**Kick-off: dovetail jig for hand routers**

Small furniture shops and serious home woodworkers want dovetails with the spacing of hand-cut ones, without cutting them by hand. We will make a bench-mounted dovetail jig that guides a hand router. The user chooses the place and width of every pin, and one layout must serve both halves of the joint.

**Work**
- Boards up to 600 mm wide, the usual carcass depth, and 4 to 38 mm thick.
- Pins as close as 30 mm between centres. Across a full board, at least eight pins plus a half pin at each edge.
- Fit adjustable in steps of 0.2 mm or less on each flank.

**Must work with**
- The standard 11.1 mm guide bush, barrel 6.35 mm long, with no more than 0.2 mm of play.
- 8 degree dovetail bits.
- A bench or baseboard edge, with 6 mm countersunk wood screws.

**Loads and duty**
- Router and hands press down with 100 N anywhere along the guide. It may sink 0.5 mm.
- No guide may shift under 100 N sideways.
- The board is pressed with at least 1,500 N, using no tools and no more than 100 N of hand force.
- About fifty clampings a day, in chips, dust and the damp of an unheated garage.

**Size and mass**
- Up to 900 mm long, to fit a standard shelf bay.
- Up to 9 kg, so that one person can put it away.

**Business**
- 5,000 a year, at a factory cost of about €120.
- We have sawing, milling, turning, broaching, sheet-metal work, welding and an assembly line. Regular suppliers do forging, sintering, die and sand casting, moulding, extrusion, springs, plating, anodising, powder coating and standard fasteners.

---

**One layout, two halves of a joint**

The bush follows a guide, so the guide's shape becomes the joint. Tails need straight, parallel guides for the dovetail bit. Pins need guides that taper at the bit's 8 degrees. If each guide has a tail end and a pin end, I can space the guides once, rout the tails, turn the set round and rout the pins.

A one-piece guide per pin is simpler, but it fixes the pin's width. I split it into two mirrored fingers. Closed together they make the narrowest pin; apart, a wider one. Each finger is 12.7 mm wide, so closed pairs sit at 25.4 mm centres, inside the 30 mm asked. Eleven pairs, 22 fingers, give nine pins and two half pins.

At the tail end each finger is cut back by 5.6 mm, so a closed pair leaves an 11.2 mm socket for the 11.1 mm bush. The pin flank narrows from 5.6 to 0.8 mm over 4.8 / tan 8° = 34 mm. Sliding the whole set forward therefore widens the pins, by tan 8° = 0.14 mm a flank for each millimetre. A scale with 1 mm ticks meets the 0.2 mm step.

**What carries the router**

The fingers ride on two aluminium rails, one 19.05 × 6.35 mm and one 6.35 mm square, spanning 668 mm between end blocks. Together they have I = 542 mm⁴. With 100 N at mid-span they sag 100 × 668³ / (48 × 69,000 × 542) = 17 mm. To hold 0.5 mm, a steel bar 10 mm thick would have to be about 71 mm wide and weigh 3.7 kg. That is over 40% of the mass allowed, and it would fill more than half of a finger's length.

So the rails only locate the fingers. A spacer board clamped behind the workpiece carries the load. This calls for a second clamp and for height adjustment. The fingers' undersides travel from 3 to 41.5 mm above the rear clamping face, which covers boards of 4 to 38 mm. At the bottom they are 0.5 mm above the side stops.

**Body**

The workpiece stands against a front face and the spacer lies on a top face, so the body is a step. In solid aluminium, 704 mm long, it would weigh about 25 kg. Sheet metal would be light, but it needs welding and then truing. I choose a 6063-T6 extrusion in two closed cells, with 2.5 mm walls, 3 mm at the clamping faces. It brings two T-slots, and four screw ports that only need tapping. Both faces are milled 2.5 mm down between the ends, which leaves side stops 616 mm apart.

The end housings are A380 aluminium die castings with a 3.2 mm plate and ribs. Four M4 × 35 screws hold each one. Their feet have open notches for the bench screws, about 7 mm wide at the mouth and just over 6 mm at the inner end. The jig sits at the bench's edge because the front board and front levers hang below it.

**Clamps**

Plain screws would need many turns for each board at fifty boards a day. I use an M8 stud at each end of a clamp bar, with a cam lever on a tapped pivot nut. The nut is spun only when board thickness changes; the lever does the daily work. A spring on each stud lifts the bar when the lever opens.

I size for 1,000 N a stud. The cam is eccentric by 2.75 mm and rises 3.5 mm in 90 degrees. When shut, its centre is 0.94 mm off the stud's line, so friction of only 0.94 / (17 + 6.5) = 0.04 holds it. At a friction of 0.15 the torque is 1,000 × (0.94 + 0.15 × 23.5) = 4.5 N·m, or 64 N at 70 mm along the handle.

The lever must finish pointing one way, so the nut moves in whole turns of 1.25 mm. An acetal washer under the cam has two seats, 0.6 mm apart and a quarter turn round, which roughly halves that step. Acetal also runs dry against the nylon lever.

The bars are hollow extrusions, 38 mm high with walls of 2.5 to 3 mm. Glass-filled nylon plugs snap into their ends and take the studs. Each lever is two nylon shells, welded round the pivot nut.

**Locking 22 fingers in 10 mm**

The router slides over the fingers, so nothing may stand proud. A set screw straight onto the rail would dent it and let the finger creep to the old dents. Instead, a countersunk M4 screw from the screw face draws a nut down a 45 degree ramp, and a wedge grips the rail edge to edge. At 1 N·m the screw pulls 1 / (0.2 × 0.004) = 1,250 N. About half of that reaches the rail after friction, and two edges at 0.15 then hold roughly 200 N.

This is where the €120 bites. At even two minutes each, milling 22 fingers takes 44 minutes a jig. Zinc die casting gives the outline, pockets and 1.6 mm walls in one shot; only the rail windows are broached, and the screw holes finished. The wedges are cast too, and the nuts are sintered and tapped.

**Setting height and fit**

Each end has a zinc bracket with an upright leg and a flat arm. A knob draws the leg's two bevels into a 90 degree vee in the housing, so the leg centres itself. A plain slot would keep its play. The finger set slides along the arms on two zinc scale blocks, with 34 mm of readable travel. The arm runs through each block at mid-thickness, so the set comes off forwards, rolls over and goes back. A brass thumbscrew pushes each block against one edge of its arm, which removes the side play each time.

**Assembly**

The M8 hexagon bolts slide into the body's T-slots and are locked with nuts, and the springs go on them; then come the housings, then brackets and knobs. Plugs snap into the bars. Bars and step washers drop over the studs, and the welded levers spin on. Separately, each finger gets its wedge, nut and screw, and alternate hands are threaded on the rails. The blocks close the ends. With the set on its arms, the thumbscrews are tightened first and the rail screws second, so that both blocks are seated before the rail fixes their distance.

Standard bolts, screws, nuts and plain washers are bought. The aluminium extrusions are anodised and most made steel parts are plated, for the damp. The finger nuts and rail screws are only blackened, which hardly stops rust, so they must be zinc-plated too. Before sealing the oxide, the anodiser prints two warnings on the outer face of both clamp bars, where the user sees them: never rout without the spacer board, and shut every lever fully before routing. Print has no thickness, so the model doesn't show it.

**Check against the brief**

- Board width 600 mm: met, 616 mm between stops.
- Thickness 4 to 38 mm: missed for through joints in boards over about 26 mm, as the guides' flanks are too short. Met for clamping: the bars close to 2.5 mm, and at 38 mm each pivot nut still has over 7 mm of thread.
- Pin spacing and number: met, 25.4 mm; nine pins and two half pins.
- Fit step: met, 0.14 mm a flank.
- Bush play: met as drawn, 0.1 mm; each cut-back must be cast within 0.05 mm to keep it. Pin flanks: met, 8 degrees.
- Bench screws: met, 6.1 mm at the notches' narrow end.
- 100 N down with 0.5 mm of sink: to be tested, with the spacer board under the fingers. Without it the rails sag 17 mm, and a bracket arm comes close to yield. That is why both clamp bars carry the warning never to rout without the spacer.
- 100 N sideways: estimated at 200 N along the rails; to be tested at a finger's tip, where the load also twists it. Fore and aft: missed, as at mid-span the rails bend by 100 × 668³ / (48 × 69,000 × 3,790) = 2.4 mm. They need a wider section, or a stop against the spacer board.
- 1,500 N on the board: to be tested. The weak case is a narrow board in the middle, where 750 N at each end bows the bar by about 2 mm of the cam's 3.5.
- Hand force: estimated at 64 N when shut; to be tested through the whole swing.
- Fifty clampings a day: wear to be tested, with chips and dust in the cams and slides. Damp: open until the blackened parts are plated.
- Length: met, 809 mm over the thumbscrews. Mass: met, 7.9 kg.
- Cost: not costed; parts and assembly must be priced at 5,000 a year before release. The extruded body, cast fingers and moulded clamp parts serve it.

Two more limits remain, and both must be dealt with before release. The tail guide's straight flank is 28.5 mm, so through tails stop at boards of about 26 mm, though the clamps take 38. The fingers must grow until both their flanks serve 38 mm. The tail end needs about 12 mm more flank. The pin end needs 38 × tan 8° = 5.3 mm of taper and has 4.8, so it must also start wider. Still to be worked out are the dovetail bit for that depth, the pin widths it calls for, and where the rails and the scale then go. The second limit is the cam. Its slope reaches about 11 degrees early in the closing swing, so a lever left half shut may not stay there, and the board can come loose under a running router. Even a lever that stayed there would press too lightly, so the bars also carry the warning to shut every lever fully before routing. Print doesn't hold a board, though: each lever still needs a spring that throws it open unless it is shut. The model that follows still has the short fingers and levers without that spring, and it can't be released with them.

design.py (build123d, millimetres) builds the pieces and their assembly, and ends with product, the parts list, where each made piece names the folder of its shop programs. Its other words: bodies: what moves as one, the first standing still; joins: how the copies of a body hold; joints: a tree, each at 0 in the pose drawn; stops: copies that meet at the end of a range; followers: pushed along until they touch; springs: their two ends; order: each copy with the way it comes from, and how far; show: about six seconds of the product at work; stands: false if it is held, hung or bolted down; mounted: what a wall, door or bench holds; carries: the load of its use; yearly: how many are made in a year; spec: the ratings, loads, sizes and flows of such a product. Part 1 of 2:

FILE: design.py
from math import cos, radians, sin, tan

from build123d import *


FINE_DRAFT, DRAFT, CORE_DRAFT = 0.5, 1, 2.5
PLAY, RAIL_PLAY, PARTING_PLAY = 0.2, 0.3, 0.6  # in general, on a rail or arm, across a die's parting
SIDES = -1, 1

# Body: y = 0 is the front clamping face, z = 0 the bench
BODY_END, BODY_DEPTH, BODY_TOP = 352, 169, 88
STEP_Y, STEP_Z = 42, 50
BODY_WALL, FACE_WALL, DIE_R = 2.5, 3, 0.5  # two closed cells, with a floor and a web under the step
STOP_X, STOP_HIGH = 308, 2.5
RELIEF_Y, RELIEF_DEEP = (112, 132), 0.5
RABBET_WIDE, RABBET_LONG, RABBET_R = 9.5, 20, 5.5  # recess in the top stops
SLOT_NECK, SLOT_LIP, SLOT_WIDE, SLOT_ROOM = 8.4, 10.5, 13.4, 6  # T-slot for an M8 hexagon head
PORT_D, PORT_R, PORT_STEM, PORT_SLIT, PORT_TAP = 3.3, 4.2, 8, 2, 19  # screw ports
PORTS = [(11, 44, 180), (11, 10, 90), (135, 77, 0), (161, 44, 0)]  # y, z, way to the wall that carries it

# End housing
HOUSING_FRONT, HOUSING_TOP, HOUSING_WIDE = 3, 86, 19
PLATE, RIB, BOSS, NOTCH, NOTCH_DEEP = 3.2, 3.4, 5.4, 6.2, 10
HOUSING_X = BODY_END + HOUSING_WIDE
PLATE_X = HOUSING_X - PLATE
FOOT_WIDE, FOOT_HIGH, FOOT_LONG, FOOT_Y = 17.5, 6, 112, 86
HOLD_DOWN, HOLD_DEEP, HOLD_PITCH = 8.2, 12, 88  # notches for 1/4 in countersunk bench screws
M4, M4_CLEAR, M4_HEAD, M4_SUNK = 4, 4.5, 8.96, 0.1
HOUSING_SCREW = 35

# Support bracket and height knob
GUIDE_Z = 110  # middle plane of arms, blocks, rails and fingers
ARM_WIDE, ARM_THICK, ARM_TIP = 19, 4.8, -5
ARM_X = PLATE_X - ARM_WIDE / 2
LEG_Y, LEG_WIDE, LEG_END, LEG_WALL = 101.5, 19, 20, 3
VEE, VEE_GAP = 3, 0.5  # the knob draws the leg into a 90 degree vee, clear of its floor
LIFT_DOWN, LIFT_UP = 14, 24.5
LEG_CORES = [(23, 44), (56, 78), (81, 105)]  # z from, to
INDEX_Y = 40  # index line: it stays in the long window from half-blind pins to through tails
KNOB_Z, KNOB_D, KNOB_HIGH, KNOB_LOBES, KNOB_WALL = 50, 41, 24, 5, 2.5
KNOB_RIM, SCALLOP_R, SCALLOP_DEEP, LOBE_R = 1, 11.5, 3.5, 5
KNOB_HUB, KNOB_SEAT, STUD_D, STUD_LONG, STUD_HEAD, STUD_CLEAR = 18, 3, 6, 20, 4, 6.6
NYLON_T = 1.6

# Clamps
BOLT_X, FRONT_BOLT_Z, REAR_BOLT_Y = 334, 25, 150
BOLT_D, BOLT_LONG, BOLT_PITCH, BOLT_CLEAR = 8, 110, 1.25, 8.4
WASHER_T, NUT_HIGH = 1.6, 6.8
GAP = {"front": 28.5, "rear": 34}  # opening of each clamp as it is set; it takes boards from 3.2 to 38.1
BAR_END, BAR_HIGH, BAR_BASE, BAR_TAPER, BAR_WALL = 318, 38, 31, 5, 3
PANEL_EDGE, PANEL_DEEP = 5, 0.5
PLUG_NOSE, PLUG_BASE, PLUG_R, PLUG_WALL, PLUG_ROOF, PLUG_SLOT = 17, 33, 16, 3, 4, 10.4
TONGUE, TONGUE_PLAY, TONGUE_LEAD = 56, 0.15, 2  # tongue inside the bar
ROOT_LONG, ROOT_R, SPINE, SPINE_END = 29, 1, 2.8, -9  # its root has a fillet, a whole roof and a spine that runs on into the head
CATCH_LONG, CATCH_WIDE, CATCH_THICK, BARB_LONG, BARB_HIGH = 21, 3.5, 2, 3, 0.8  # its spring arm
CATCH_HOLE, CATCH_AT = 6, ROOT_LONG + CATCH_LONG - 1  # in the bar's clamping face, from the end
STEP_WIDE, STEP_R, STEP_FLOOR, STEP_LUG, STEP_FOOT, STEP_CLEAR, LUG_GAP, FEET_GAP = 36, 5, 3, 2, 1.2, 18.5, 18, 27
STEP_RISE, STEP_SEAT = 0.6, 14  # the cam's two seats lie a quarter turn and half a thread's pitch apart
SPRING_D, SPRING_WIRE, SPRING_COILS, SPRING_FREE = 12.7, 1.2, 13, 76
SPRING_SEAT = STOP_HIGH + WASHER_T + NUT_HIGH
SPRING_LONG = {name: gap + BAR_HIGH - PLUG_ROOF - SPRING_SEAT for name, gap in GAP.items()}

# Cam lever, two shells welded round the pivot nut: origin on the pivot, y along the handle, z along the bolt
CAM_HIGH, CAM_THROW, CAM_LEAD, CAM_X = 17, 2.75, 20, 14.5  # rises 3.5, and ends at a slope of 3 degrees
CAM_Y, CAM_Z = CAM_THROW * sin(radians(CAM_LEAD)), -CAM_THROW * cos(radians(CAM_LEAD))
CAM_R = CAM_HIGH + CAM_Z
PIVOT_D, PIVOT_BORE, PIVOT_LONG, PIVOT_BREAK = 13, 13.5, 24, 0.5
PIVOT_Z = BAR_HIGH + STEP_FLOOR + CAM_HIGH
LEVER_WALL, LEVER_SWING = 2.3, 90
HOOD_R, HOOD_X, HOOD_SLOT, HOOD_FRONT = 42.5, 8.2, 5.5, -6.7
HOOD_RIB, RIB_HEAD = (32.5, 25, 75), 3.5  # radius, angles
SEAM_WIDE, SEAM_DEEP = 0.8, 0.5
BOLT_ROOM = BOLT_D / 2 + 0.05
LEVER_ROWS = [(-10, 14.5, -8, 8), (-7, 16.5, -11, 10), (44, 16.5, -9.5, 8), (54, 10, -9, 7.5),
              (62, 15.5, -8.5, 7), (87, 13.5, -7, 5.5), (91, 10.5, -5.5, 4)]  # y, half width, z under, z over
HOLLOW_ROWS = [(11, 16.5, -10.5, 9.3), *LEVER_ROWS[2:-1]]
CHEEK = -11.5, 16, -2, 13.5, 5.5  # y, y, z, z, radius
CAM_CORES = [(1, 10.3, 2.6, 132, 256), (1.2, 10.8, 3.4, 292, 350),
             (0, 10.1, 2.6, 20, 104), (-4, 12.6, 3, 0, 27)]  # drop, radius, width, angles
PEGS, PEG_D, PEG_LONG = [(54, -1), (67, -1)], 2.4, 3
WELD_DEEP, WELD_MELT, WELD_FROM = 1.2, 0.2, 10  # shear joint round the seam: its lip is this much tight, and melts as it goes in

# Finger: origin at the tail tip, in the middle of its width and thickness; screw face down
FINGER_LONG, FINGER_WIDE, FINGER_THICK, FINGER_Y = 127, 12.7, 10, -22
SOCKET_R, SOCKET_END, TIP_R = 5.6, 40, 6  # a closed pair takes the standard 11.1 mm guide bush
PIN_ANGLE, PIN_TIP, FINGER_WALL, THRUST_WALL = 8, 0.8, 1.6, 2.7
LEDGE_END, LEDGE_RUN = 98, 5  # a standard 8 mm bit in that bush passes the ledge by 0.8
FENCE_SLOT, FENCE_DEEP = 6.4, 6.5
ROD_D, ROD_Y, ROD_Z = 3.57, 23, 4.37
RAIL_Y, RAIL_WIDE, RAIL_THICK, PIN_RAIL_Y = 42.7, 19.05, 6.35, 74.2
LOCK_Y, LOCK_FLOOR, LOCK_ROOF, LOCK_BACK, LOCK_SCREW = 67.2, -2.3, 3.6, 3.5, 8  # wedge pocket
LOCK_WIDE, RAMP, WEDGE_FLANGE, WEDGE_ROOT, WEDGE_HIGH, LOCK_TRAVEL, LOCK_NUT = 9.2, 45, 0.8, 3.3, 3.4, 0.6, 4
PIN_FACES = [-321.4, -311, -266, -265.5, -208.5, -208, -154, -153.5, -107, -17, 36, 38.5,
             75, 103, 152.5, 153, 179, 179.5, 206.5, 254, 311, 318]  # flat pin side of each finger, hands in turn
FINGER_X = [x + FINGER_WIDE / 2 * (1 if i % 2 else -1) for i, x in enumerate(PIN_FACES)]

# Scale block: origin in the middle of its front face
BLOCK_WIDE, BLOCK_LONG, BLOCK_Y, BLOCK_SOCKET, BLOCK_WALL = 48.6, 61, 6.5, 12, 2.5
WINDOWS = [(3, 8.5, 17, 51, 1), (-7.5, -2.5, 18, 40, -1)]  # x, x, y, y, side of the ticks
TICK_PITCH, TICK_WIDE, TICK_LONG, TICK_DEEP = 1, 0.4, 2.5, 0.3  # a division moves each pin flank by 0.14
SET_X, SET_LONG, M5, M5_PITCH, PILOT = 19.5, 12, 5, 0.8, 3.7
THUMB_Y, THUMB_D, THUMB_HEAD, THUMB_SHANK, THUMB_BREAK, THUMB_RELIEF = 38.5, 9.5, 20, 16.5, 0.6, 2  # the head stays under the router's base
TUNNEL = ARM_WIDE + RAIL_PLAY, ARM_THICK + PLAY
SEAT_PLAY = 0.05  # the thumbscrews seat both blocks on the arms' inner edges before the rail screws are tightened
BLOCK_X = ARM_X + RAIL_PLAY / 2 - SEAT_PLAY
SOCKET_Y = FINGER_Y + RAIL_Y - BLOCK_Y
RAIL_END = BLOCK_X - BLOCK_WIDE / 2 + BLOCK_SOCKET - 0.5


def span(x0, x1, y0, y1, radius=0, mode=Mode.ADD):
    """A rectangle by its limits."""
    with Locations(((x0 + x1) / 2, (y0 + y1) / 2)):
        size = abs(x1 - x0), abs(y1 - y0)
        RectangleRounded(*size, radius, mode=mode) if radius else Rectangle(*size, mode=mode)


def body_section():
    top, rear = BODY_TOP + STOP_HIGH, BODY_DEPTH - BODY_WALL
    with BuildSketch() as section:
        Polygon((-STOP_HIGH, 0), (BODY_DEPTH, 0), (BODY_DEPTH, top), (STEP_Y, top), (STEP_Y, STEP_Z),
                (0, STEP_Z), (-STOP_HIGH, STEP_Z - STOP_HIGH), align=None)
        span(*RELIEF_Y, BODY_TOP - RELIEF_DEEP, top, mode=Mode.SUBTRACT)
        span(FACE_WALL, STEP_Y, BODY_WALL, STEP_Z - BODY_WALL, mode=Mode.SUBTRACT)
        span(STEP_Y + BODY_WALL, rear, BODY_WALL, BODY_TOP - FACE_WALL, mode=Mode.SUBTRACT)
        with Locations(Location((0, FRONT_BOLT_Z)), Location((REAR_BOLT_Y, BODY_TOP), -90)):
            span(0, SLOT_LIP + SLOT_ROOM + BODY_WALL, -SLOT_WIDE / 2 - BODY_WALL, SLOT_WIDE / 2 + BODY_WALL)
            span(-STOP_HIGH, SLOT_LIP, -SLOT_NECK / 2, SLOT_NECK / 2, mode=Mode.SUBTRACT)
            span(SLOT_LIP, SLOT_LIP + SLOT_ROOM, -SLOT_WIDE / 2, SLOT_WIDE / 2, mode=Mode.SUBTRACT)
        fillet(section.vertices(), DIE_R)
        with Locations(*[Location((y, z), way) for y, z, way in PORTS]):
            Circle(PORT_R)
            span(0, PORT_STEM, -PORT_R, PORT_R)
            Circle(PORT_D / 2, mode=Mode.SUBTRACT)
            span(-PORT_R, 0, -PORT_SLIT / 2, PORT_SLIT / 2, mode=Mode.SUBTRACT)
    return section.sketch


def make_body():
    with BuildPart() as body:
        with BuildSketch(Plane.YZ):
            add(body_section())
        extrude(amount=BODY_END, both=True)
        # The clamping faces are milled down between the side stops
        with BuildSketch(Plane.XZ):
            span(-STOP_X, STOP_X, 0, STEP_Z)
        with BuildSketch(Plane.XY.offset(BODY_TOP)):
            span(-STOP_X, STOP_X, STEP_Y, BODY_DEPTH)
            span(-STOP_X - RABBET_WIDE, STOP_X + RABBET_WIDE, STEP_Y - RABBET_LONG, STEP_Y + RABBET_LONG, RABBET_R)
        extrude(amount=STOP_HIGH, mode=Mode.SUBTRACT)
        # Ports tapped M4 at both ends
        with Locations(*[Location((side * BODY_END, y, z), (0, 90, 0)) for side in SIDES for y, z, _ in PORTS]):
            Hole(M4 / 2, PORT_TAP)
    return body.part


def vee_flanks():
    """Plan of the two corners that the housing's channel has and the leg lacks."""
    with BuildSketch() as flanks:
        Polygon((PLATE_X, LEG_WIDE / 2 - VEE), (PLATE_X, LEG_WIDE / 2 + 1), (PLATE_X - VEE - 1, LEG_WIDE / 2 + 1), align=None)
        mirror(about=Plane.XZ)
    return Pos(0, LEG_Y) * flanks.sketch


def housing_hollows():
    front, back, top = HOUSING_FRONT + RIB, BODY_DEPTH - RIB, HOUSING_TOP - RIB
    with BuildSketch() as hollows:
        span(front, LEG_Y - LEG_WIDE / 2 - RIB, RIB, STEP_Z - RIB)
        span(STEP_Y + RIB, LEG_Y - LEG_WIDE / 2 - RIB, RIB, top)
        span(LEG_Y + LEG_WIDE / 2 + RIB, back, RIB, top)
        span(0, front + NOTCH_DEEP, 0, FRONT_BOLT_Z + NOTCH + RIB, mode=Mode.SUBTRACT)
        span(REAR_BOLT_Y - 2 * NOTCH - RIB, REAR_BOLT_Y + NOTCH + RIB, top - NOTCH_DEEP - 1, top, mode=Mode.SUBTRACT)
        with Locations(*[(y, z) for y, z, _ in PORTS]):
            span(-BOSS, BOSS, -BOSS, BOSS + 0.3, mode=Mode.SUBTRACT)
        fillet(hollows.vertices(), 0.8)
    return hollows.sketch


def make_housing_right():
    parting = Plane.YZ.offset(PLATE_X)
    outline = HOUSING_FRONT, BODY_DEPTH, -1, HOUSING_TOP, 1.5
    with BuildPart() as housing:
        with BuildSketch(parting):
            span(*outline)
        extrude(amount=PLATE, taper=CORE_DRAFT)
        with BuildSketch(parting):
            span(*outline)
            span(0, STEP_Y, STEP_Z, HOUSING_TOP, mode=Mode.SUBTRACT)  # chip space
            span(LEG_Y - LEG_WIDE / 2, LEG_Y + LEG_WIDE / 2, -1, HOUSING_TOP, mode=Mode.SUBTRACT)  # guide of the leg
            span(0, HOUSING_FRONT + NOTCH_DEEP, FRONT_BOLT_Z - NOTCH, FRONT_BOLT_Z + NOTCH, mode=Mode.SUBTRACT)
            span(REAR_BOLT_Y - NOTCH, REAR_BOLT_Y + NOTCH, HOUSING_TOP - NOTCH_DEEP, HOUSING_TOP, mode=Mode.SUBTRACT)
            add(housing_hollows(), mode=Mode.SUBTRACT)
            with Locations(*[(y, z) for y, z, _ in PORTS]):
                Circle(M4_CLEAR / 2, mode=Mode.SUBTRACT)
        extrude(amount=PLATE - HOUSING_WIDE, taper=CORE_DRAFT)
        floors = housing.faces().filter_by(Plane.YZ).filter_by_position(Axis.X, PLATE_X - 0.1, PLATE_X + 0.1)
        fillet([edge for floor in floors.sort_by(SortBy.AREA)[-2:] for edge in floor.edges()], 0.6)
        extrude(vee_flanks(), HOUSING_TOP - 1, dir=(0, 0, 1))
        with BuildSketch(Plane.YZ.offset(HOUSING_X)):
            span(FOOT_Y - FOOT_LONG / 2, FOOT_Y + FOOT_LONG / 2, -1, FOOT_HIGH)
        extrude(amount=FOOT_WIDE, taper=DRAFT)
        fillet(housing.faces().sort_by(Axis.X)[-1].edges().sort_by(Axis.Y)[::3], 5)
        split(bisect_by=Plane.XY)
        with BuildSketch() as notches:
            with Locations(*[(HOUSING_X + FOOT_WIDE, FOOT_Y + side * HOLD_PITCH / 2) for side in SIDES]):
                Trapezoid(HOLD_DOWN, 2 * HOLD_DEEP, 90 - CORE_DRAFT, rotation=90)
            fillet(notches.vertices(), 2.9)
        extrude(amount=FOOT_HIGH, mode=Mode.SUBTRACT)
        with BuildSketch(Plane.XY.offset(FOOT_HIGH / 2)):  # countersunk
            add(notches.sketch)
        extrude(amount=FOOT_HIGH / 2, taper=-40, mode=Mode.SUBTRACT)
        with BuildSketch(parting):  # the slot's ends stop the lift
            with Locations((LEG_Y, KNOB_Z + (LIFT_UP - LIFT_DOWN) / 2)):
                SlotOverall(LIFT_UP + LIFT_DOWN + STUD_D, STUD_CLEAR, rotation=90)
        extrude(amount=PLATE, taper=-CORE_DRAFT, mode=Mode.SUBTRACT)
        with Locations(*[Plane.YZ.offset(HOUSING_X).location * Pos(y, z) for y, z, _ in PORTS]):
            CounterSinkHole(M4_CLEAR / 2, M4_HEAD / 2 + M4_SUNK, PLATE, counter_sink_angle=90)
    return housing.part


def make_housing_left():
    return mirror(make_housing_right(), Plane.YZ)


def bracket_casting():
    top, front, back = GUIDE_Z + ARM_THICK / 2, LEG_Y - LEG_WIDE / 2, LEG_Y + LEG_WIDE / 2
    inner = Plane.YZ.offset(BODY_END + PARTING_PLAY)
    with BuildPart() as bracket:
        with BuildSketch(Plane.YZ.offset(ARM_X)) as profile:
            span(ARM_TIP, back, top - ARM_THICK, top)
            span(front, back, LEG_END, top)
            fillet(profile.vertices(), 1)
        extrude(amount=ARM_WIDE / 2, both=True, taper=DRAFT)
        with BuildSketch():  # the leg is set back to clear the body, and bears on its two bevels
            span(ARM_X - ARM_WIDE, BODY_END + PARTING_PLAY, front - 1, back + 1)
            span(PLATE_X - VEE_GAP, PLATE_X, front, back)
            add(vee_flanks())
        extrude(amount=top - ARM_THICK - 1, mode=Mode.SUBTRACT)
        with BuildSketch(inner):
            for z0, z1 in LEG_CORES:
                span(front + LEG_WALL, back - LEG_WALL, z0, z1, 2)
        extrude(amount=PLATE_X - VEE_GAP - LEG_WALL - BODY_END - PARTING_PLAY, taper=CORE_DRAFT, mode=Mode.SUBTRACT)
        fillet(bracket.edges(Select.LAST).group_by(Axis.X)[-1], 0.8)
        with BuildSketch(Plane.YZ.offset(ARM_X)):
            span(INDEX_Y - TICK_WIDE / 2, INDEX_Y + TICK_WIDE / 2, top - 0.4, top)
        extrude(amount=ARM_WIDE, both=True, mode=Mode.SUBTRACT)
        with BuildSketch(inner):  # pilot of the tapped hole
            with Locations((LEG_Y, KNOB_Z)):
                Circle(2.4)
        extrude(amount=ARM_WIDE, taper=1.5 * DRAFT, mode=Mode.SUBTRACT)
    return bracket.part


def make_bracket_right():
    with BuildPart() as bracket:
        add(bracket_casting())
        with Locations(Plane.YZ.offset(PLATE_X).location * Pos(LEG_Y, KNOB_Z)):
            Hole(STUD_D / 2)
    return bracket.part


def make_bracket_left():
    return mirror(make_bracket_right(), Plane.YZ)


def make_knob():
    with BuildPart() as knob:
        with BuildSketch(Plane.XY.offset(KNOB_RIM)) as outline:
            Circle(KNOB_D / 2)
            with PolarLocations(KNOB_D / 2 + SCALLOP_R - SCALLOP_DEEP, KNOB_LOBES):
                Circle(SCALLOP_R, mode=Mode.SUBTRACT)
            fillet(outline.vertices(), LOBE_R)
        extrude(amount=KNOB_HIGH - KNOB_RIM)
        draft(knob.faces().sort_by(Axis.Z)[1:-1], Plane.XY.offset(KNOB_RIM), DRAFT)
        fillet(knob.faces().sort_by(Axis.Z)[-1].edges(), KNOB_WALL + 1)
        offset(amount=-KNOB_WALL, openings=knob.faces().sort_by(Axis.Z)[0])  # hollow behind
        Cone(KNOB_HUB / 2 - 0.4, KNOB_HUB / 2, KNOB_HIGH - KNOB_RIM, align=(Align.CENTER, Align.CENTER, Align.MIN))
        with BuildSketch(Plane.XZ) as recess:
            floor, bore = KNOB_SEAT + STUD_HEAD + KNOB_WALL, KNOB_HUB / 2 - KNOB_WALL
            Polygon((0, floor), (bore - 0.3, floor), (bore, KNOB_HIGH), (0, KNOB_HIGH), align=None)
            fillet(recess.vertices().sort_by_distance((bore, floor))[0], 1.5)
        revolve(mode=Mode.SUBTRACT)
        with Locations((0, 0, KNOB_SEAT)):
            add(make_knob_stud(), mode=Mode.SUBTRACT)
    return knob.part


def bar_outline(inset):
    half = BAR_BASE / 2 - inset * (1 + sin(radians(BAR_TAPER))) / cos(radians(BAR_TAPER))
    with BuildSketch() as outline:
        with Locations((0, inset)):
            Trapezoid(2 * half, BAR_HIGH - 2 * inset, 90 - BAR_TAPER, align=(Align.CENTER, Align.MIN))
        fillet(outline.vertices(), 1.5)
    return outline.sketch


def bar_section():
    with BuildSketch() as section:
        add(bar_outline(0))
        add(bar_outline(BAR_WALL), mode=Mode.SUBTRACT)
        for side in SIDES:  # a shallow panel along each flank
            with Locations(Location((side * BAR_BASE / 2, 0), side * BAR_TAPER)):
                span(-PANEL_DEEP, PANEL_DEEP, PANEL_EDGE, BAR_HIGH - PANEL_EDGE, mode=Mode.SUBTRACT)
    return section.sketch


def make_clamp_bar():
    with BuildPart() as bar:
        with BuildSketch(Plane.YZ):
            add(bar_section())
        extrude(amount=BAR_END, both=True)
        with Locations(*[(side * (BAR_END - CATCH_AT), 0) for side in SIDES]):
            Hole(CATCH_HOLE / 2, BAR_WALL)
    return bar.part


def catch_window():
    """Where the mould reaches down through the tongue to its spring arm."""
    root, arm = BAR_END - BOLT_X - ROOT_LONG, BAR_WALL + TONGUE_PLAY + CATCH_THICK
    with BuildPart() as window:
        with BuildSketch(Plane.XY.offset(arm)):
            span(root - CATCH_LONG - 1, root - PLAY, -CATCH_WIDE / 2 - 1, CATCH_WIDE / 2 + 1)
        extrude(amount=BAR_HIGH - arm, taper=-FINE_DRAFT)
    return window.part

def make_end_plug():
    """Origin on the bolt, in the bar's clamping face; the tongue points to -x."""
    shoulder, slope = BAR_END - BOLT_X, tan(radians(BAR_TAPER))
    floor, root, lean = BAR_WALL + TONGUE_PLAY, shoulder - ROOT_LONG, tan(radians(DRAFT))
    tip = root - CATCH_LONG
    window = catch_window()
    with BuildPart() as plug:
        for z in 0, BAR_HIGH:
            with BuildSketch(Plane.XY.offset(z)) as plan:
                span(shoulder + ROOT_R / 2 + z * lean / 2, PLUG_NOSE - z * slope, z * slope - PLUG_BASE / 2, PLUG_BASE / 2 - z * slope)
                fillet(plan.vertices().group_by(Axis.X)[-1], PLUG_R - z * slope)
        loft()
        with BuildSketch(Plane.YZ.offset(shoulder + 1)):
            add(bar_outline(floor))
        extrude(amount=-TONGUE - 1)
        fillet([edge for face in plug.faces() for wire in face.inner_wires() for edge in wire.edges()], ROOT_R)
        split(bisect_by=Plane((shoulder - TONGUE, 0, 0), z_dir=(1, 0, -lean)))
        split(bisect_by=Plane((shoulder - TONGUE + 2 * TONGUE_LEAD, 0, BAR_HIGH - floor), z_dir=(1, 0, -2)))  # lead-in
        for z in 0, BAR_HIGH - PLUG_ROOF:  # room for nut and spring
            with BuildSketch(Plane.XY.offset(z)) as plan:
                inset = PLUG_WALL + z * slope
                span(shoulder + PLUG_WALL + z * lean, PLUG_NOSE - inset, inset - PLUG_BASE / 2, PLUG_BASE / 2 - inset)
                fillet(plan.vertices().group_by(Axis.X)[-1], PLUG_R - inset)
                span(shoulder, SPINE_END + z * lean, -SPINE / 2 - z * lean / 2, SPINE / 2 + z * lean / 2, mode=Mode.SUBTRACT)
                fillet([corner for corner in plan.vertices() if corner.X < SPINE_END + 1], ROOT_R)
        loft(mode=Mode.SUBTRACT)
        for z in 0, BAR_HIGH - floor - PLUG_WALL:
            with BuildSketch(Plane.XY.offset(z)) as plan:
                half, spine = BAR_BASE / 2 - floor - PLUG_WALL - z * slope, SPINE / 2 + z * lean / 2
                span(shoulder - TONGUE + PLUG_WALL + z * lean, shoulder - z * lean, -half, half)
                span(root - 2 * PLAY - z * lean, 0, -spine, spine, mode=Mode.SUBTRACT)
                fillet([corner for corner in plan.vertices() if abs(corner.X - root) > 2], ROOT_R)
        loft(mode=Mode.SUBTRACT)
        with BuildSketch(Plane.XZ):  # the barb clicks into the bar's hole
            Polygon((root + 1, floor), (root + 1, floor + CATCH_THICK), (tip, floor + CATCH_THICK), (tip, floor),
                    (tip + BARB_LONG, BAR_WALL - BARB_HIGH), (tip + BARB_LONG, floor), align=None)
        extrude(amount=CATCH_WIDE / 2, both=True)
        add(window, mode=Mode.SUBTRACT)
        with BuildSketch(Plane.XY.offset(BAR_HIGH - PLUG_ROOF)):  # slotted, so that the bar can tilt
            SlotOverall(PLUG_SLOT, BOLT_CLEAR)
        extrude(amount=PLUG_ROOF, taper=-2 * CORE_DRAFT, mode=Mode.SUBTRACT)
    return plug.part


def make_step_washer():
    """The cam lies in the low seat, along x. Turned a quarter, the washer puts the high seat under it."""
    with BuildPart() as washer:
        with BuildSketch():
            RectangleRounded(STEP_WIDE, STEP_WIDE, STEP_R)
        extrude(amount=STEP_FLOOR + STEP_RISE + STEP_LUG, taper=DRAFT)
        with BuildSketch(Plane.XY.offset(STEP_FLOOR + STEP_RISE)):  # high seat; leaves a lug at each corner
            Circle(STEP_CLEAR)
            Rectangle(2 * STEP_WIDE, LUG_GAP)
            Rectangle(LUG_GAP, 2 * STEP_WIDE)
        extrude(amount=STEP_LUG, mode=Mode.SUBTRACT)
        with BuildSketch(Plane.XY.offset(STEP_FLOOR)):  # low seat
            Rectangle(2 * STEP_WIDE, STEP_SEAT)
        extrude(amount=STEP_RISE, taper=-45, mode=Mode.SUBTRACT)
        with BuildSketch():  # four feet straddle the plug either way round
            RectangleRounded(STEP_WIDE, STEP_WIDE, STEP_R)
            Rectangle(STEP_WIDE, FEET_GAP, mode=Mode.SUBTRACT)
            Rectangle(FEET_GAP, STEP_WIDE, mode=Mode.SUBTRACT)
        extrude(amount=-STEP_FOOT)
        Hole(BOLT_CLEAR / 2)
    return washer.part


def handle(rows, inset):
    """Half the handle, lofted through its rows, with draft away from the seam."""
    with BuildPart() as skin:
        for y, half, under, over in rows:
            half, under, over = half - inset, under + inset, over - inset
            lean = half * tan(radians(2 * DRAFT))
            fan = (y - 40) / 1000  # drafts both ends
            with BuildSketch(Plane((0, y, 0), x_dir=(1, -fan, 0), z_dir=(-fan, -1, 0))) as section:
                Polygon((0, under), (half, under + lean), (half, over - lean), (0, over), align=None)
                fillet(section.vertices().group_by(Axis.X)[-1], 3.3 - inset)
        loft(ruled=True)
    return skin.part


def seam_outline(inset):
    """Hood and handle where the shells meet, so far inside their skin."""
    (start, *first), (end, *last) = HOLLOW_ROWS[0], LEVER_ROWS[-1]
    rows = [(start + 2, *first), *HOLLOW_ROWS[1:], (end - inset, *last)]
    with BuildSketch() as outline:
        span(HOOD_FRONT + inset, end, WELD_FROM, end)
        span(start + 2, end, 0, end)
        Circle(HOOD_R - inset, mode=Mode.INTERSECT)
        Polygon(*[(y, under + inset) for y, _, under, _ in rows], *[(y, over - inset) for y, _, _, over in rows[::-1]], align=None)
    return outline.sketch


def lever_half():
    with BuildPart() as hollow:
        add(handle(HOLLOW_ROWS, LEVER_WALL))
        with BuildSketch(Plane.YZ):
            with Locations(*PEGS):
                Circle(PEG_D / 2 + 1)
        extrude(amount=CAM_X, taper=-FINE_DRAFT, mode=Mode.SUBTRACT)
    with BuildPart() as lever:
        with BuildSketch(Plane.YZ) as hood:  # covers the end of the bolt
            Circle(HOOD_R)
            span(HOOD_FRONT, HOOD_R, 0, HOOD_R, mode=Mode.INTERSECT)
            fillet(hood.vertices().sort_by(Axis.Y)[-1], 1.5)
        extrude(amount=HOOD_X, taper=2 * DRAFT)
        fillet(lever.faces().sort_by(Axis.X)[-1].edges(), 1)
        add(handle(LEVER_ROWS, 0))
        with BuildSketch(Plane.YZ.offset(HOOD_X)):  # curved rib on the hood, with a pointed head
            SlotArc(Edge.make_circle(HOOD_RIB[0], Plane.XY, *HOOD_RIB[1:]), 2)
            with PolarLocations(HOOD_RIB[0], 1, HOOD_RIB[2]):
                RegularPolygon(RIB_HEAD, 3, rotation=90)
        extrude(amount=0.6)
        with BuildSketch(Plane.YZ):  # eccentric cam, and the cheek over it
            with Locations((CAM_Y, CAM_Z)):
                Circle(CAM_R + HOOD_SLOT * tan(radians(FINE_DRAFT)))
            span(*CHEEK)
        extrude(amount=CAM_X, taper=FINE_DRAFT)
        add(hollow.part, mode=Mode.SUBTRACT)
        with BuildSketch(Plane.YZ):  # the cam is cored round its hub, between ribs
            for drop, radius, wide, start, end in CAM_CORES:
                SlotArc(Edge.make_circle(radius, Plane((0, -drop, 0)), start, end), wide)
        extrude(amount=CAM_X - LEVER_WALL, taper=DRAFT, mode=Mode.SUBTRACT)
        with BuildSketch(Plane.YZ):  # what the bolt sweeps; its ends stop the lever
            Circle(HOOD_R - LEVER_WALL)
            span(-BOLT_ROOM, HOOD_R, -BOLT_ROOM, HOOD_R, mode=Mode.INTERSECT)
            span(-HOOD_R, BOLT_ROOM, -HOOD_R, BOLT_ROOM)
            span(-HOOD_R, HOOD_FRONT, 0, HOOD_R)
        extrude(amount=HOOD_SLOT, taper=DRAFT, mode=Mode.SUBTRACT)
        with BuildSketch(Plane.YZ):
            Circle(PIVOT_BORE / 2)
        extrude(amount=PIVOT_LONG / 2 + PLAY, taper=0.6 * DRAFT, mode=Mode.SUBTRACT)
        with BuildSketch(Plane.YZ):  # groove along the seam
            add(seam_outline(-1))
            add(seam_outline(SEAM_DEEP), mode=Mode.SUBTRACT)
        extrude(amount=SEAM_WIDE / 2, mode=Mode.SUBTRACT)
    return lever.part


def make_lever_right():
    with BuildPart() as lever:
        add(lever_half())
        with BuildSketch(Plane.YZ):  # rebate for the lip, with room for the melt
            add(seam_outline(LEVER_WALL / 2))
            with Locations(*PEGS):
                Circle(PEG_D, mode=Mode.SUBTRACT)
        extrude(amount=WELD_DEEP + PLAY, mode=Mode.SUBTRACT)
        with Locations(*[Plane.YZ.location * Pos(*peg) for peg in PEGS]):
            Hole((PEG_D + PLAY) / 2, PEG_LONG + 0.5)
    return lever.part


def make_lever_left():
    with BuildPart() as lever:
        add(lever_half().mirror(Plane.YZ))
        seam = lever.faces().filter_by(Plane.YZ).group_by(Axis.X)[-1].sort_by(SortBy.AREA)[-1]
        with BuildSketch(Plane.YZ):  # lip of the shear joint, as moulded
            add(seam_outline(LEVER_WALL / 2 - WELD_MELT))
            add(Plane.YZ.to_local_coords(seam), mode=Mode.INTERSECT)
        extrude(amount=WELD_DEEP, dir=(1, 0, 0))
        with BuildSketch(Plane.YZ):
            with Locations(*PEGS):
                Circle(PEG_D / 2)
        extrude(amount=PEG_LONG)
    return lever.part


def make_pivot_nut():
    with BuildPart() as nut:
        Cylinder(PIVOT_D / 2, PIVOT_LONG, rotation=(0, 90, 0))
        chamfer(nut.edges().filter_by(GeomType.CIRCLE), PIVOT_BREAK)
        Hole(BOLT_D / 2)
    return nut.part


def make_spring(clamp):
    with BuildPart() as spring:
        with BuildSketch():
            Circle(SPRING_D / 2)
            Circle(SPRING_D / 2 - SPRING_WIRE, mode=Mode.SUBTRACT)
        extrude(amount=SPRING_LONG[clamp])
    return spring.part


def rail_windows():
    window = (RAIL_THICK + RAIL_PLAY) / 2
    span(RAIL_Y, RAIL_Y + RAIL_WIDE + RAIL_PLAY, -window, window)
    with Locations((PIN_RAIL_Y + RAIL_THICK / 2, 0)):
        Rectangle(2 * window, 2 * window)


def finger_casting():
    half, top = FINGER_WIDE / 2, FINGER_THICK / 2
    prong, root = half - SOCKET_R, PIN_RAIL_Y + RAIL_THICK
    taper_from = FINGER_LONG - (SOCKET_R - PIN_TIP) / tan(radians(PIN_ANGLE))
    tail_side, window = Plane.YZ.offset(-half), (RAIL_THICK + RAIL_PLAY) / 2
    with BuildPart() as finger:
        with BuildSketch() as plan:
            Polygon((-half, 0), (prong, 0), (prong, SOCKET_END), (half, SOCKET_END), (half, FINGER_LONG),
                    (half - PIN_TIP, FINGER_LONG), (prong, taper_from), (prong, root), (-half, root), align=None)
            for corner, radius in ((prong, 0), TIP_R), ((prong, SOCKET_END), SOCKET_R - 0.1), ((prong, root), TIP_R):
                fillet(plan.vertices().sort_by_distance(corner)[0], radius)
        extrude(amount=top, both=True)
        with BuildSketch(Plane.XY.offset(top)):  # ledge for the bridge strip
            run_out = LEDGE_END + LEDGE_RUN
            Polygon((prong, taper_from), (prong + (run_out - taper_from) * tan(radians(PIN_ANGLE)), run_out), (prong, LEDGE_END), align=None)
        extrude(amount=FINGER_WALL, dir=(0, 0, -1))
        with BuildSketch(tail_side):  # slot for the crosscut fence
            span(-5, FENCE_DEEP, -FENCE_SLOT / 2, FENCE_SLOT / 2, 1)
        extrude(amount=FINGER_WIDE, taper=-DRAFT, mode=Mode.SUBTRACT)
        with BuildSketch(tail_side):
            span(FENCE_DEEP + FINGER_WALL, RAIL_Y - THRUST_WALL, FINGER_WALL - top, top - FINGER_WALL, 1)
        extrude(amount=half + prong - FINGER_WALL, taper=2 * DRAFT, mode=Mode.SUBTRACT)
        with BuildSketch(tail_side):
            span(PIN_RAIL_Y + 1, taper_from + 2, -window, window, 0.5)
        extrude(amount=FINGER_WIDE - 3, taper=DRAFT, mode=Mode.SUBTRACT)
        with BuildSketch(tail_side):
            span(RAIL_Y + RAIL_WIDE - 1, LOCK_Y + LOCK_BACK + 0.1, LOCK_FLOOR - 0.1, LOCK_ROOF + 0.1, 0.5)
        extrude(amount=half + LOCK_WIDE / 2 + PLAY, taper=FINE_DRAFT, mode=Mode.SUBTRACT)
        with BuildSketch(tail_side):
            rail_windows()
        extrude(amount=FINGER_WIDE, taper=DRAFT, mode=Mode.SUBTRACT)
        with Locations(tail_side.location * Pos(ROD_Y, ROD_Z - top)):  # for the nylon stop rod
            Hole(ROD_D / 2)
        with Locations(Location((0, LOCK_Y, -top), (180, 0, 0))):
            CounterSinkHole(M4_CLEAR / 2, M4_HEAD / 2 + M4_SUNK, top, counter_sink_angle=90)
    return finger.part


def make_finger_left():
    with BuildPart() as finger:
        add(finger_casting())
        with BuildSketch(Plane.YZ):  # the windows are broached parallel
            rail_windows()
        extrude(amount=FINGER_WIDE, both=True, mode=Mode.SUBTRACT)
    return finger.part


def make_finger_right():
    return mirror(make_finger_left(), Plane.YZ)


def ramp(z):
    """Where wedge and nut meet, at a height over the pocket's floor; y = 0 is the screw."""
    return RAIL_Y + RAIL_WIDE - LOCK_Y + WEDGE_ROOT - (z - WEDGE_FLANGE) * tan(radians(RAMP)), z


def make_wedge():
    face, back = RAIL_Y + RAIL_WIDE - LOCK_Y, LOCK_BACK - 2 * PLAY
    with BuildPart() as wedge:
        with BuildSketch(Plane.YZ):
            Polygon((face, 0), (back, 0), (back, WEDGE_FLANGE), ramp(WEDGE_FLANGE), ramp(WEDGE_HIGH), (face, WEDGE_HIGH), align=None)
        extrude(amount=LOCK_WIDE / 2, both=True)
        draft(wedge.faces().filter_by(Plane.YZ), Plane.XY, 1.5 * DRAFT)
        Hole(M4 / 2 + 2 * PLAY)  # lets it shift
    return wedge.part


def make_finger_nut():
    under, nose = WEDGE_FLANGE + LOCK_TRAVEL, ramp(WEDGE_HIGH)
    with BuildPart() as nut:
        with BuildSketch(Plane.YZ):
            Polygon(ramp(under), (LOCK_BACK, under), (LOCK_BACK, under + LOCK_NUT), (nose[0], under + LOCK_NUT), nose, align=None)
        extrude(amount=LOCK_WIDE / 2, both=True)
        Hole(M4 / 2)
    return nut.part


def make_rail(wide):
    with BuildPart() as rail:
        with BuildSketch(Plane.YZ):
            RectangleRounded(wide, RAIL_THICK, 0.4)
        extrude(amount=RAIL_END, both=True)
    return rail.part


def tunnel_core():
    """The front half of the tunnel for the arm, as it is cast."""
    with BuildPart() as core:
        with BuildSketch(Plane.XZ):
            Rectangle(*TUNNEL)
        extrude(amount=-BLOCK_LONG / 2, taper=FINE_DRAFT)
    return core.part


def socket_cores():
    """For both rails. The seat that the screw presses the finger rail on is square to the tunnel; the other walls have the draft."""
    seat, window = SOCKET_Y + RAIL_WIDE, RAIL_THICK / 2 + 0.35
    with BuildPart() as cores:
        with BuildSketch(Plane.YZ.offset(BLOCK_WIDE / 2)):
            span(SOCKET_Y - 0.5, seat + 1, -window, window, 0.5)
        extrude(amount=-BLOCK_SOCKET, taper=DRAFT)
        split(bisect_by=Plane.XZ.offset(-seat))
        with BuildSketch(Plane.YZ.offset(BLOCK_WIDE / 2)):
            span(THUMB_Y + M5, BLOCK_LONG - BLOCK_WALL, -window, window, 0.5)
        extrude(amount=-BLOCK_SOCKET, taper=DRAFT)
    return cores.part


def block_casting():
    half, top, sockets = BLOCK_WIDE / 2, FINGER_THICK / 2, socket_cores()
    with BuildPart() as block:
        with BuildSketch():
            span(-half, half, 0, BLOCK_LONG)
        extrude(amount=top, both=True)
        chamfer(block.edges(), 0.4)
        add([tunnel_core(), tunnel_core().mirror(Plane.XZ.offset(-BLOCK_LONG / 2))], mode=Mode.SUBTRACT)
        add(sockets, mode=Mode.SUBTRACT)  # on both sides, so one block serves either end
        with BuildSketch(Plane((half, THUMB_Y, 0), z_dir=(-1, 0, 0)), Plane((SET_X, 0, 0), z_dir=(0, 1, 0))):
            Circle(PILOT / 2)
        pilots = extrude(amount=16, taper=DRAFT, mode=Mode.SUBTRACT)
        with BuildSketch(Plane.XY.offset(-top)):  # cored from below
            span(ARM_WIDE / 2 + 2, SET_X - 4, 2, SOCKET_Y - 2.5, 1)
        pocket = extrude(amount=FINGER_THICK - BLOCK_WALL, taper=CORE_DRAFT, mode=Mode.SUBTRACT)
        mirror([*sockets.solids(), *pilots.solids(), pocket], Plane.YZ, mode=Mode.SUBTRACT)
        with BuildSketch():
            for x0, x1, y0, y1, _ in WINDOWS:
                span(x0, x1, y0, y1, 0.5)
        extrude(amount=top, both=True, mode=Mode.SUBTRACT)
        with BuildSketch(Plane.XY.offset(top)):  # ticks beside the windows, on both faces
            for x0, x1, y0, y1, side in WINDOWS:
                edge = x1 if side > 0 else x0
                for i, y in enumerate(range(y0 + TICK_PITCH, y1, TICK_PITCH)):
                    span(edge - side, edge + side * TICK_LONG * (1 if i % 5 else 1.6), y - TICK_WIDE / 2, y + TICK_WIDE / 2)
        ticks = extrude(amount=-TICK_DEEP, mode=Mode.SUBTRACT)
        mirror(ticks, Plane.XY, mode=Mode.SUBTRACT)
    return block.part


def make_scale_block():
    with BuildPart() as block:
        add(block_casting())
        with BuildSketch(Plane.XZ):  # the tunnel is broached parallel
            Rectangle(*TUNNEL)
        extrude(amount=-BLOCK_LONG, mode=Mode.SUBTRACT)
        with Locations(Location((0, THUMB_Y, 0), (0, 90, 0))):
            Hole(M5 / 2)
        with Locations(*[Location((side * SET_X, 0, 0), (90, 0, 0)) for side in (-1, 1)]):
            Hole(M5 / 2, SOCKET_Y)
    return block.part


def make_thumbscrew():
    """Origin under the head, which is diamond-knurled; the shank points to -z."""
    with BuildPart() as screw:
        with BuildSketch(Plane.XZ) as profile:
            span(0, THUMB_D / 2, 0, THUMB_HEAD)
            span(0, M5 / 2, -THUMB_SHANK, 0)
            chamfer(profile.vertices().group_by(Axis.X)[-1], THUMB_BREAK)
            chamfer(profile.vertices().sort_by_distance((M5 / 2, -THUMB_SHANK))[0], THUMB_BREAK)
            span(M5 / 2 - THUMB_BREAK, M5 / 2, -THUMB_RELIEF, 0, mode=Mode.SUBTRACT)  # thread relief
        revolve()
    return screw.part


def make_hex_bolt(d, long, flats, head):
    with BuildPart() as bolt:
        with BuildSketch():
            RegularPolygon(flats / 2, 6, major_radius=False)
        extrude(amount=head)
        Cylinder(d / 2, long, align=(Align.CENTER, Align.CENTER, Align.MAX))
        chamfer(bolt.edges().sort_by(Axis.Z)[0], 0.6)
    return bolt.part


def make_knob_stud():
    return make_hex_bolt(STUD_D, STUD_LONG, 10, STUD_HEAD)


def make_nut():
    with BuildPart() as nut:
        with BuildSketch():
            RegularPolygon(6.5, 6, major_radius=False)
            Circle(BOLT_D / 2, mode=Mode.SUBTRACT)
        extrude(amount=NUT_HIGH)
    return nut.part


def make_washer(bore, outer, thick):
    with BuildPart() as washer:
        with BuildSketch():
            Circle(outer / 2)
            Circle(bore / 2, mode=Mode.SUBTRACT)
        extrude(amount=thick)
    return washer.part


def make_countersunk_screw(long):
    with BuildPart() as screw:
        with BuildSketch(Plane.XZ):
            Polygon((0, 0), (0, -long), (M4 / 2, -long), (M4 / 2, (M4 - M4_HEAD) / 2), (M4_HEAD / 2, 0), align=None)
        revolve()
        with BuildSketch():
            RegularPolygon(1.25, 6, major_radius=False)
        extrude(amount=-1.8, mode=Mode.SUBTRACT)
    return screw.part


def make_set_screw():
    with BuildPart() as screw:
        Cylinder(M5 / 2, SET_LONG, align=(Align.CENTER, Align.CENTER, Align.MAX))
        with BuildSketch():
            RegularPolygon(1.25, 6, major_radius=False)
        extrude(amount=-3, mode=Mode.SUBTRACT)
    return screw.part


# Places. Each clamp has a frame on its clamping face, with z along the bolts and y along the shut levers.
BENCH = Pos(0, 0, LEVER_ROWS[-1][0] - FRONT_BOLT_Z)  # the front levers hang below the bench top
CLAMP = {"front": BENCH * Plane((0, 0, FRONT_BOLT_Z), x_dir=(-1, 0, 0), z_dir=(0, -1, 0)).location,
         "rear": BENCH * Pos(0, REAR_BOLT_Y, BODY_TOP)}
GUIDES = BENCH * Pos(0, 0, GUIDE_Z)
BOLTS = [(name, side, CLAMP[name] * Pos(side * BOLT_X, 0, 0)) for name in CLAMP for side in SIDES]
PLUGS = [at * Pos(0, 0, GAP[name]) for name, _, at in BOLTS]
PIVOTS = [at * Pos(0, 0, PIVOT_Z) for at in PLUGS]
KNOBS = [BENCH * Location((side * HOUSING_X, LEG_Y, KNOB_Z), (0, side * 90, 0)) for side in SIDES]
FINGERS = [GUIDES * Pos(x, FINGER_Y) for x in FINGER_X]
LOCKS = [at * Pos(0, LOCK_Y, LOCK_FLOOR) for at in FINGERS]
BLOCKS = [GUIDES * Pos(side * BLOCK_X, BLOCK_Y) for side in SIDES]
THUMBS = [GUIDES * Location((side * (PLATE_X + THUMB_SHANK), BLOCK_Y + THUMB_Y, 0), (0, side * 90, 0)) for side in SIDES]

if __name__ == "__main__":
    bar, plug, step_washer, pivot_nut = make_clamp_bar(), make_end_plug(), make_step_washer(), make_pivot_nut()
    lever_left, lever_right, knob, stud = make_lever_left(), make_lever_right(), make_knob(), make_knob_stud()
    finger_left, finger_right, wedge, finger_nut = make_finger_left(), make_finger_right(), make_wedge(), make_finger_nut()
    block, thumbscrew, set_screw = make_scale_block(), make_thumbscrew(), make_set_screw()
    bolt, nut, washer = make_hex_bolt(BOLT_D, BOLT_LONG, 13, 5.3), make_nut(), make_washer(BOLT_CLEAR, 16, WASHER_T)
    housing_screw, finger_screw = make_countersunk_screw(HOUSING_SCREW), make_countersunk_screw(LOCK_SCREW)
    front_spring, rear_spring, knob_washer = make_spring("front"), make_spring("rear"), make_washer(6.4, 18, NYLON_T)

    assembly = Compound(children=[
        BENCH * make_body(),  # Body-1
        BENCH * make_housing_left(),  # Housing left-1
        BENCH * make_housing_right(),  # Housing right-1
        *[BENCH * Location((side * (HOUSING_X - M4_SUNK), y, z), (0, side * 90, 0)) * housing_screw for side in SIDES for y, z, _ in PORTS],  # Housing screw
        BENCH * make_bracket_left(),  # Bracket left-1
        BENCH * make_bracket_right(),  # Bracket right-1
        *[at * knob_washer for at in KNOBS],  # Knob washer
        *[at * Pos(0, 0, NYLON_T) * knob for at in KNOBS],  # Knob
        *[at * Pos(0, 0, NYLON_T + KNOB_SEAT) * stud for at in KNOBS],  # Knob stud
        *[at * Location((0, 0, -SLOT_LIP), (180, 0, 0)) * bolt for *_, at in BOLTS],  # Clamp bolt
        *[at * Pos(0, 0, STOP_HIGH) * washer for *_, at in BOLTS],  # Washer
        *[at * Pos(0, 0, STOP_HIGH + WASHER_T) * nut for *_, at in BOLTS],  # Nut
        *[at * Pos(0, 0, SPRING_SEAT) * front_spring for *_, at in BOLTS[:2]],  # Front spring
        *[at * Pos(0, 0, SPRING_SEAT) * rear_spring for *_, at in BOLTS[2:]],  # Rear spring
        *[CLAMP[name] * Pos(0, 0, GAP[name]) * bar for name in CLAMP],  # Clamp bar
        *[at * Rot(0, 0, 90 - 90 * side) * plug for at, side in zip(PLUGS, 2 * SIDES)],  # End plug
        *[at * Pos(0, 0, BAR_HIGH) * step_washer for at in PLUGS],  # Step washer
        *[at * pivot_nut for at in PIVOTS],  # Pivot nut
        *[at * lever_left for at in PIVOTS],  # Lever left
        *[at * lever_right for at in PIVOTS],  # Lever right
        GUIDES * Pos(0, FINGER_Y + RAIL_Y + RAIL_WIDE / 2) * make_rail(RAIL_WIDE),  # Finger rail-1
        GUIDES * Pos(0, FINGER_Y + PIN_RAIL_Y + RAIL_THICK / 2) * make_rail(RAIL_THICK),  # Pin rail-1
        *[at * finger_left for at in FINGERS[::2]],  # Finger left
        *[at * finger_right for at in FINGERS[1::2]],  # Finger right
        *[at * wedge for at in LOCKS],  # Wedge
        *[at * finger_nut for at in LOCKS],  # Finger nut
        *[at * Location((0, LOCK_Y, M4_SUNK - FINGER_THICK / 2), (180, 0, 0)) * finger_screw for at in FINGERS],  # Finger screw
        *[at * block for at in BLOCKS],  # Scale block
        *[at * Location((-side * SET_X, SOCKET_Y - SET_LONG, 0), (90, 0, 0)) * set_screw for at, side in zip(BLOCKS, SIDES)],  # Rail screw
        *[at * thumbscrew for at in THUMBS],  # Thumbscrew
    ])


def made(folder, material, finish):
    return {"folder": folder, "material": material, "finish": finish}


def place(at, z=0):
    return list((at * Pos(0, 0, z)).position)


def way(at, sign=1):
    return [round(sign * v) for v in at.z_axis.direction]


def copies(name, *numbers):
    return [f"{name}-{n}" for n in numbers]


def every(name, count, value):
    return {f"{name} {n + 1}": value for n in range(count)}


def put(names, start, travel):
    return {"put": names, "from": start, "travel": travel}


X, Y, Z, LEFT, FRONT, DOWN = [1, 0, 0], [0, 1, 0], [0, 0, 1], [-1, 0, 0], [0, -1, 0], [0, 0, -1]
HANDS = "left", "right"
FINGER_NAMES = [f"Finger {HANDS[i % 2]}-{i // 2 + 1}" for i in range(len(FINGERS))]
SPRINGS = copies("Front spring", 1, 2) + copies("Rear spring", 1, 2)
bodies = {"frame": ["Body-1"], "brackets": ["Bracket left-1", "Bracket right-1", *copies("Knob washer", 1, 2)],
          "finger assembly": ["Finger rail-1", "Pin rail-1", *copies("Scale block", 1, 2), *copies("Rail screw", 1, 2)]}
joints = [
    {"name": "height", "type": "slide", "on": "frame", "moves": "brackets", "at": place(KNOBS[0]), "axis": Z, "range": [-LIFT_DOWN, LIFT_UP],
     "after": every("knob", 2, 180), "holds_by": ["Bracket left-1", "Housing left-1"]},
    {"name": "scale", "type": "slide", "on": "brackets", "moves": "finger assembly", "at": place(BLOCKS[0]), "axis": Y,
     "range": [ARM_TIP - BLOCK_Y - BLOCK_LONG, LEG_Y - LEG_WIDE / 2 - BLOCK_Y - BLOCK_LONG - 1], "comes_out": True,
     "after": every("thumbscrew", 2, 180), "holds_by": ["Thumbscrew-1", "Bracket left-1"]}]
stops = [{"joint": "height", "at": end, "between": ["Knob stud-1", "Housing left-1"]} for end in joints[0]["range"]]
stops += [{"joint": "scale", "at": joints[1]["range"][1], "between": ["Scale block-1", "Bracket left-1"]}]
joins, followers, springs = [], [], []
order = [{"put": ["Body-1"]}, put(copies("Clamp bolt", 2, 3), LEFT, 30), put(copies("Clamp bolt", 1, 4), X, 30)]
guides = [{"put": ["Finger rail-1"]}]

NEIGHBOURS = ["Scale block-1", *FINGER_NAMES, "Scale block-2"]
BEYOND = BLOCK_X - BLOCK_WIDE / 2 + FINGER_WIDE / 2
CENTRES = [-BEYOND, *FINGER_X, BEYOND]
for n, name in enumerate(FINGER_NAMES, 1):
    finger, lock = f"finger {n}", [f"Wedge-{n}", f"Finger nut-{n}", f"Finger screw-{n}"]
    room = [round(CENTRES[n + side] - CENTRES[n] - side * FINGER_WIDE, 2) for side in SIDES]
    bodies[finger] = [name, *lock]
    joints.append({"name": finger, "type": "slide", "on": "finger assembly", "moves": finger, "at": place(LOCKS[n - 1]), "axis": X,
                   "range": room, "holds_by": [lock[0], "Finger rail-1"]})
    stops += [{"joint": finger, "at": at, "between": [name, NEIGHBOURS[n + side]]} for at, side in zip(room, SIDES)]
    pocket = LEFT if n % 2 else X
    order.append({"group": finger, "steps": [{"put": [name]}, put(lock[:1], pocket, 15), put(lock[1:2], pocket, 15), put(lock[2:], DOWN, 10)]})
    guides.append(put([f"@{finger}"], X, RAIL_END + FINGER_WIDE - CENTRES[n]))
guides.append(put(["Pin rail-1"], X, 2 * RAIL_END))

for n, (clamp, _, at) in enumerate(BOLTS, 1):
    order += [put([f"Washer-{n}"], way(at), BOLT_LONG), put([f"Nut-{n}"], way(at), BOLT_LONG), put([SPRINGS[n - 1]], way(at), BOLT_LONG)]
    springs.append({"copy": SPRINGS[n - 1], "from": ["frame", place(at, SPRING_SEAT)], "to": [f"{clamp} bar", place(at, SPRING_SEAT + SPRING_LONG[clamp])]})

# Each end: housing, bracket with its knob, scale block with its screws
for n, (hand, out) in enumerate(zip(HANDS, (LEFT, X)), 1):
    knob, thumb = f"knob {n}", f"thumbscrew {n}"
    bodies |= {knob: [f"Knob-{n}", f"Knob stud-{n}"], thumb: [f"Thumbscrew-{n}"]}
    joins.append([*bodies[knob], "overmould"])
    joints += [{"name": knob, "type": "screw", "on": "brackets", "moves": knob, "at": place(KNOBS[n - 1]), "axis": out, "pitch": 1, "range": [0, 13 * 360], "comes_out": True},
               {"name": thumb, "type": "screw", "on": "finger assembly", "moves": thumb, "at": place(THUMBS[n - 1]), "axis": out, "pitch": M5_PITCH, "range": [0, 19 * 360], "comes_out": True}]
    order += [put([f"Housing {hand}-1"], out, 20), put(copies("Housing screw", *range(4 * n - 3, 4 * n + 1)), out, HOUSING_SCREW),
              put([f"Bracket {hand}-1"], Z, HOUSING_TOP), put([f"Knob washer-{n}"], out, 10),
              {"group": knob, "steps": [{"put": [f"Knob stud-{n}"]}, put([f"Knob-{n}"], out, 10)]}, put([f"@{knob}"], out, STUD_LONG)]
    guides += [put([f"Scale block-{n}"], out, BLOCK_SOCKET + 5), put([f"Rail screw-{n}"], FRONT, 20), put([f"Thumbscrew-{n}"], out, 20)]

# Each clamp: the springs hold the bar against two cams, whose pivot nuts are spun to suit the board.
OPENINGS = STOP_HIGH, BOLT_LONG - SLOT_LIP + PIVOT_D / 2 - PIVOT_Z  # from the side stops until the pivot nuts leave the bolts
for k, clamp in enumerate(CLAMP, 1):
    bar, ends, out = f"{clamp} bar", (2 * k - 1, 2 * k), way(CLAMP[clamp])
    travel = [opening - GAP[clamp] for opening in OPENINGS]
    turns = [round(mm / BOLT_PITCH * 360) for mm in (travel[0] + STEP_RISE, travel[1])]  # as it spins, the cam rides over the high seat
    bodies[bar] = [f"Clamp bar-{k}", *copies("End plug", *ends), *copies("Step washer", *ends), *copies(f"{clamp.title()} spring", 1, 2)]
    joints.append({"name": bar, "type": "slide", "on": "frame", "moves": bar, "at": place(CLAMP[clamp]), "axis": out, "range": travel, "comes_out": True})
    stops.append({"joint": bar, "at": travel[0], "between": [f"Clamp bar-{k}", "Body-1"]})
    followers.append({"joint": bar, "between": [f"Step washer-{ends[0]}", f"Lever left-{ends[0]}", f"Lever right-{ends[0]}"], "toward": 1})
    order += [{"group": bar, "steps": [{"put": [f"Clamp bar-{k}"]}, *[put([f"End plug-{n}"], X if PLUGS[n - 1].position.X > 0 else LEFT, TONGUE + 5) for n in ends]]},
              put([f"@{bar}"], out, BOLT_LONG), put(copies("Step washer", *ends), out, 40)]
    first = [({f"pivot {ends[1]}": turns[1]}, {f"lever {ends[1]}": LEVER_SWING}), ({f"pivot {ends[0]}": turns[0]}, {})]  # the other end makes way
    for n, (spun, lifted) in zip(ends, first):
        pivot, lever, at = f"pivot {n}", f"lever {n}", PIVOTS[n - 1]
        across = [round(v) for v in at.x_axis.direction]
        bodies |= {pivot: [f"Pivot nut-{n}"], lever: [f"Lever left-{n}", f"Lever right-{n}"]}
        joins += [[f"End plug-{n}", f"Clamp bar-{k}", "snap"], [*bodies[lever], "weld"]]  # ultrasonic, on the shear joint
        joints += [{"name": pivot, "type": "screw", "on": "frame", "moves": pivot, "at": place(at), "axis": out, "pitch": BOLT_PITCH,
                    "range": turns, "after": spun, "comes_out": True},
                   {"name": lever, "type": "hinge", "on": pivot, "moves": lever, "at": place(at), "axis": across, "range": [0, LEVER_SWING],
                    "after": lifted, "holds_by": [f"Lever left-{n}", f"Step washer-{n}"]}]
        stops += [{"joint": lever, "at": end, "between": [f"Lever left-{n}", f"Clamp bolt-{n}"]} for end in (0, LEVER_SWING)]
        order += [{"group": lever, "steps": [{"put": [f"Lever left-{n}"]}, put([f"Pivot nut-{n}"], across, 20), put([f"Lever right-{n}"], across, 20)]},
                  put([f"@{lever}"], out, 40)]
order += [{"group": "finger assembly", "steps": guides}, put(["@finger assembly"], FRONT, 120)]

PROFILE, NYLON, BLACK = "aluminium 6063-T6", "PA6-GF30", "black plastic"
product = {
    "name": "Dovetail jig, 610 mm",
    "yearly": 5000,
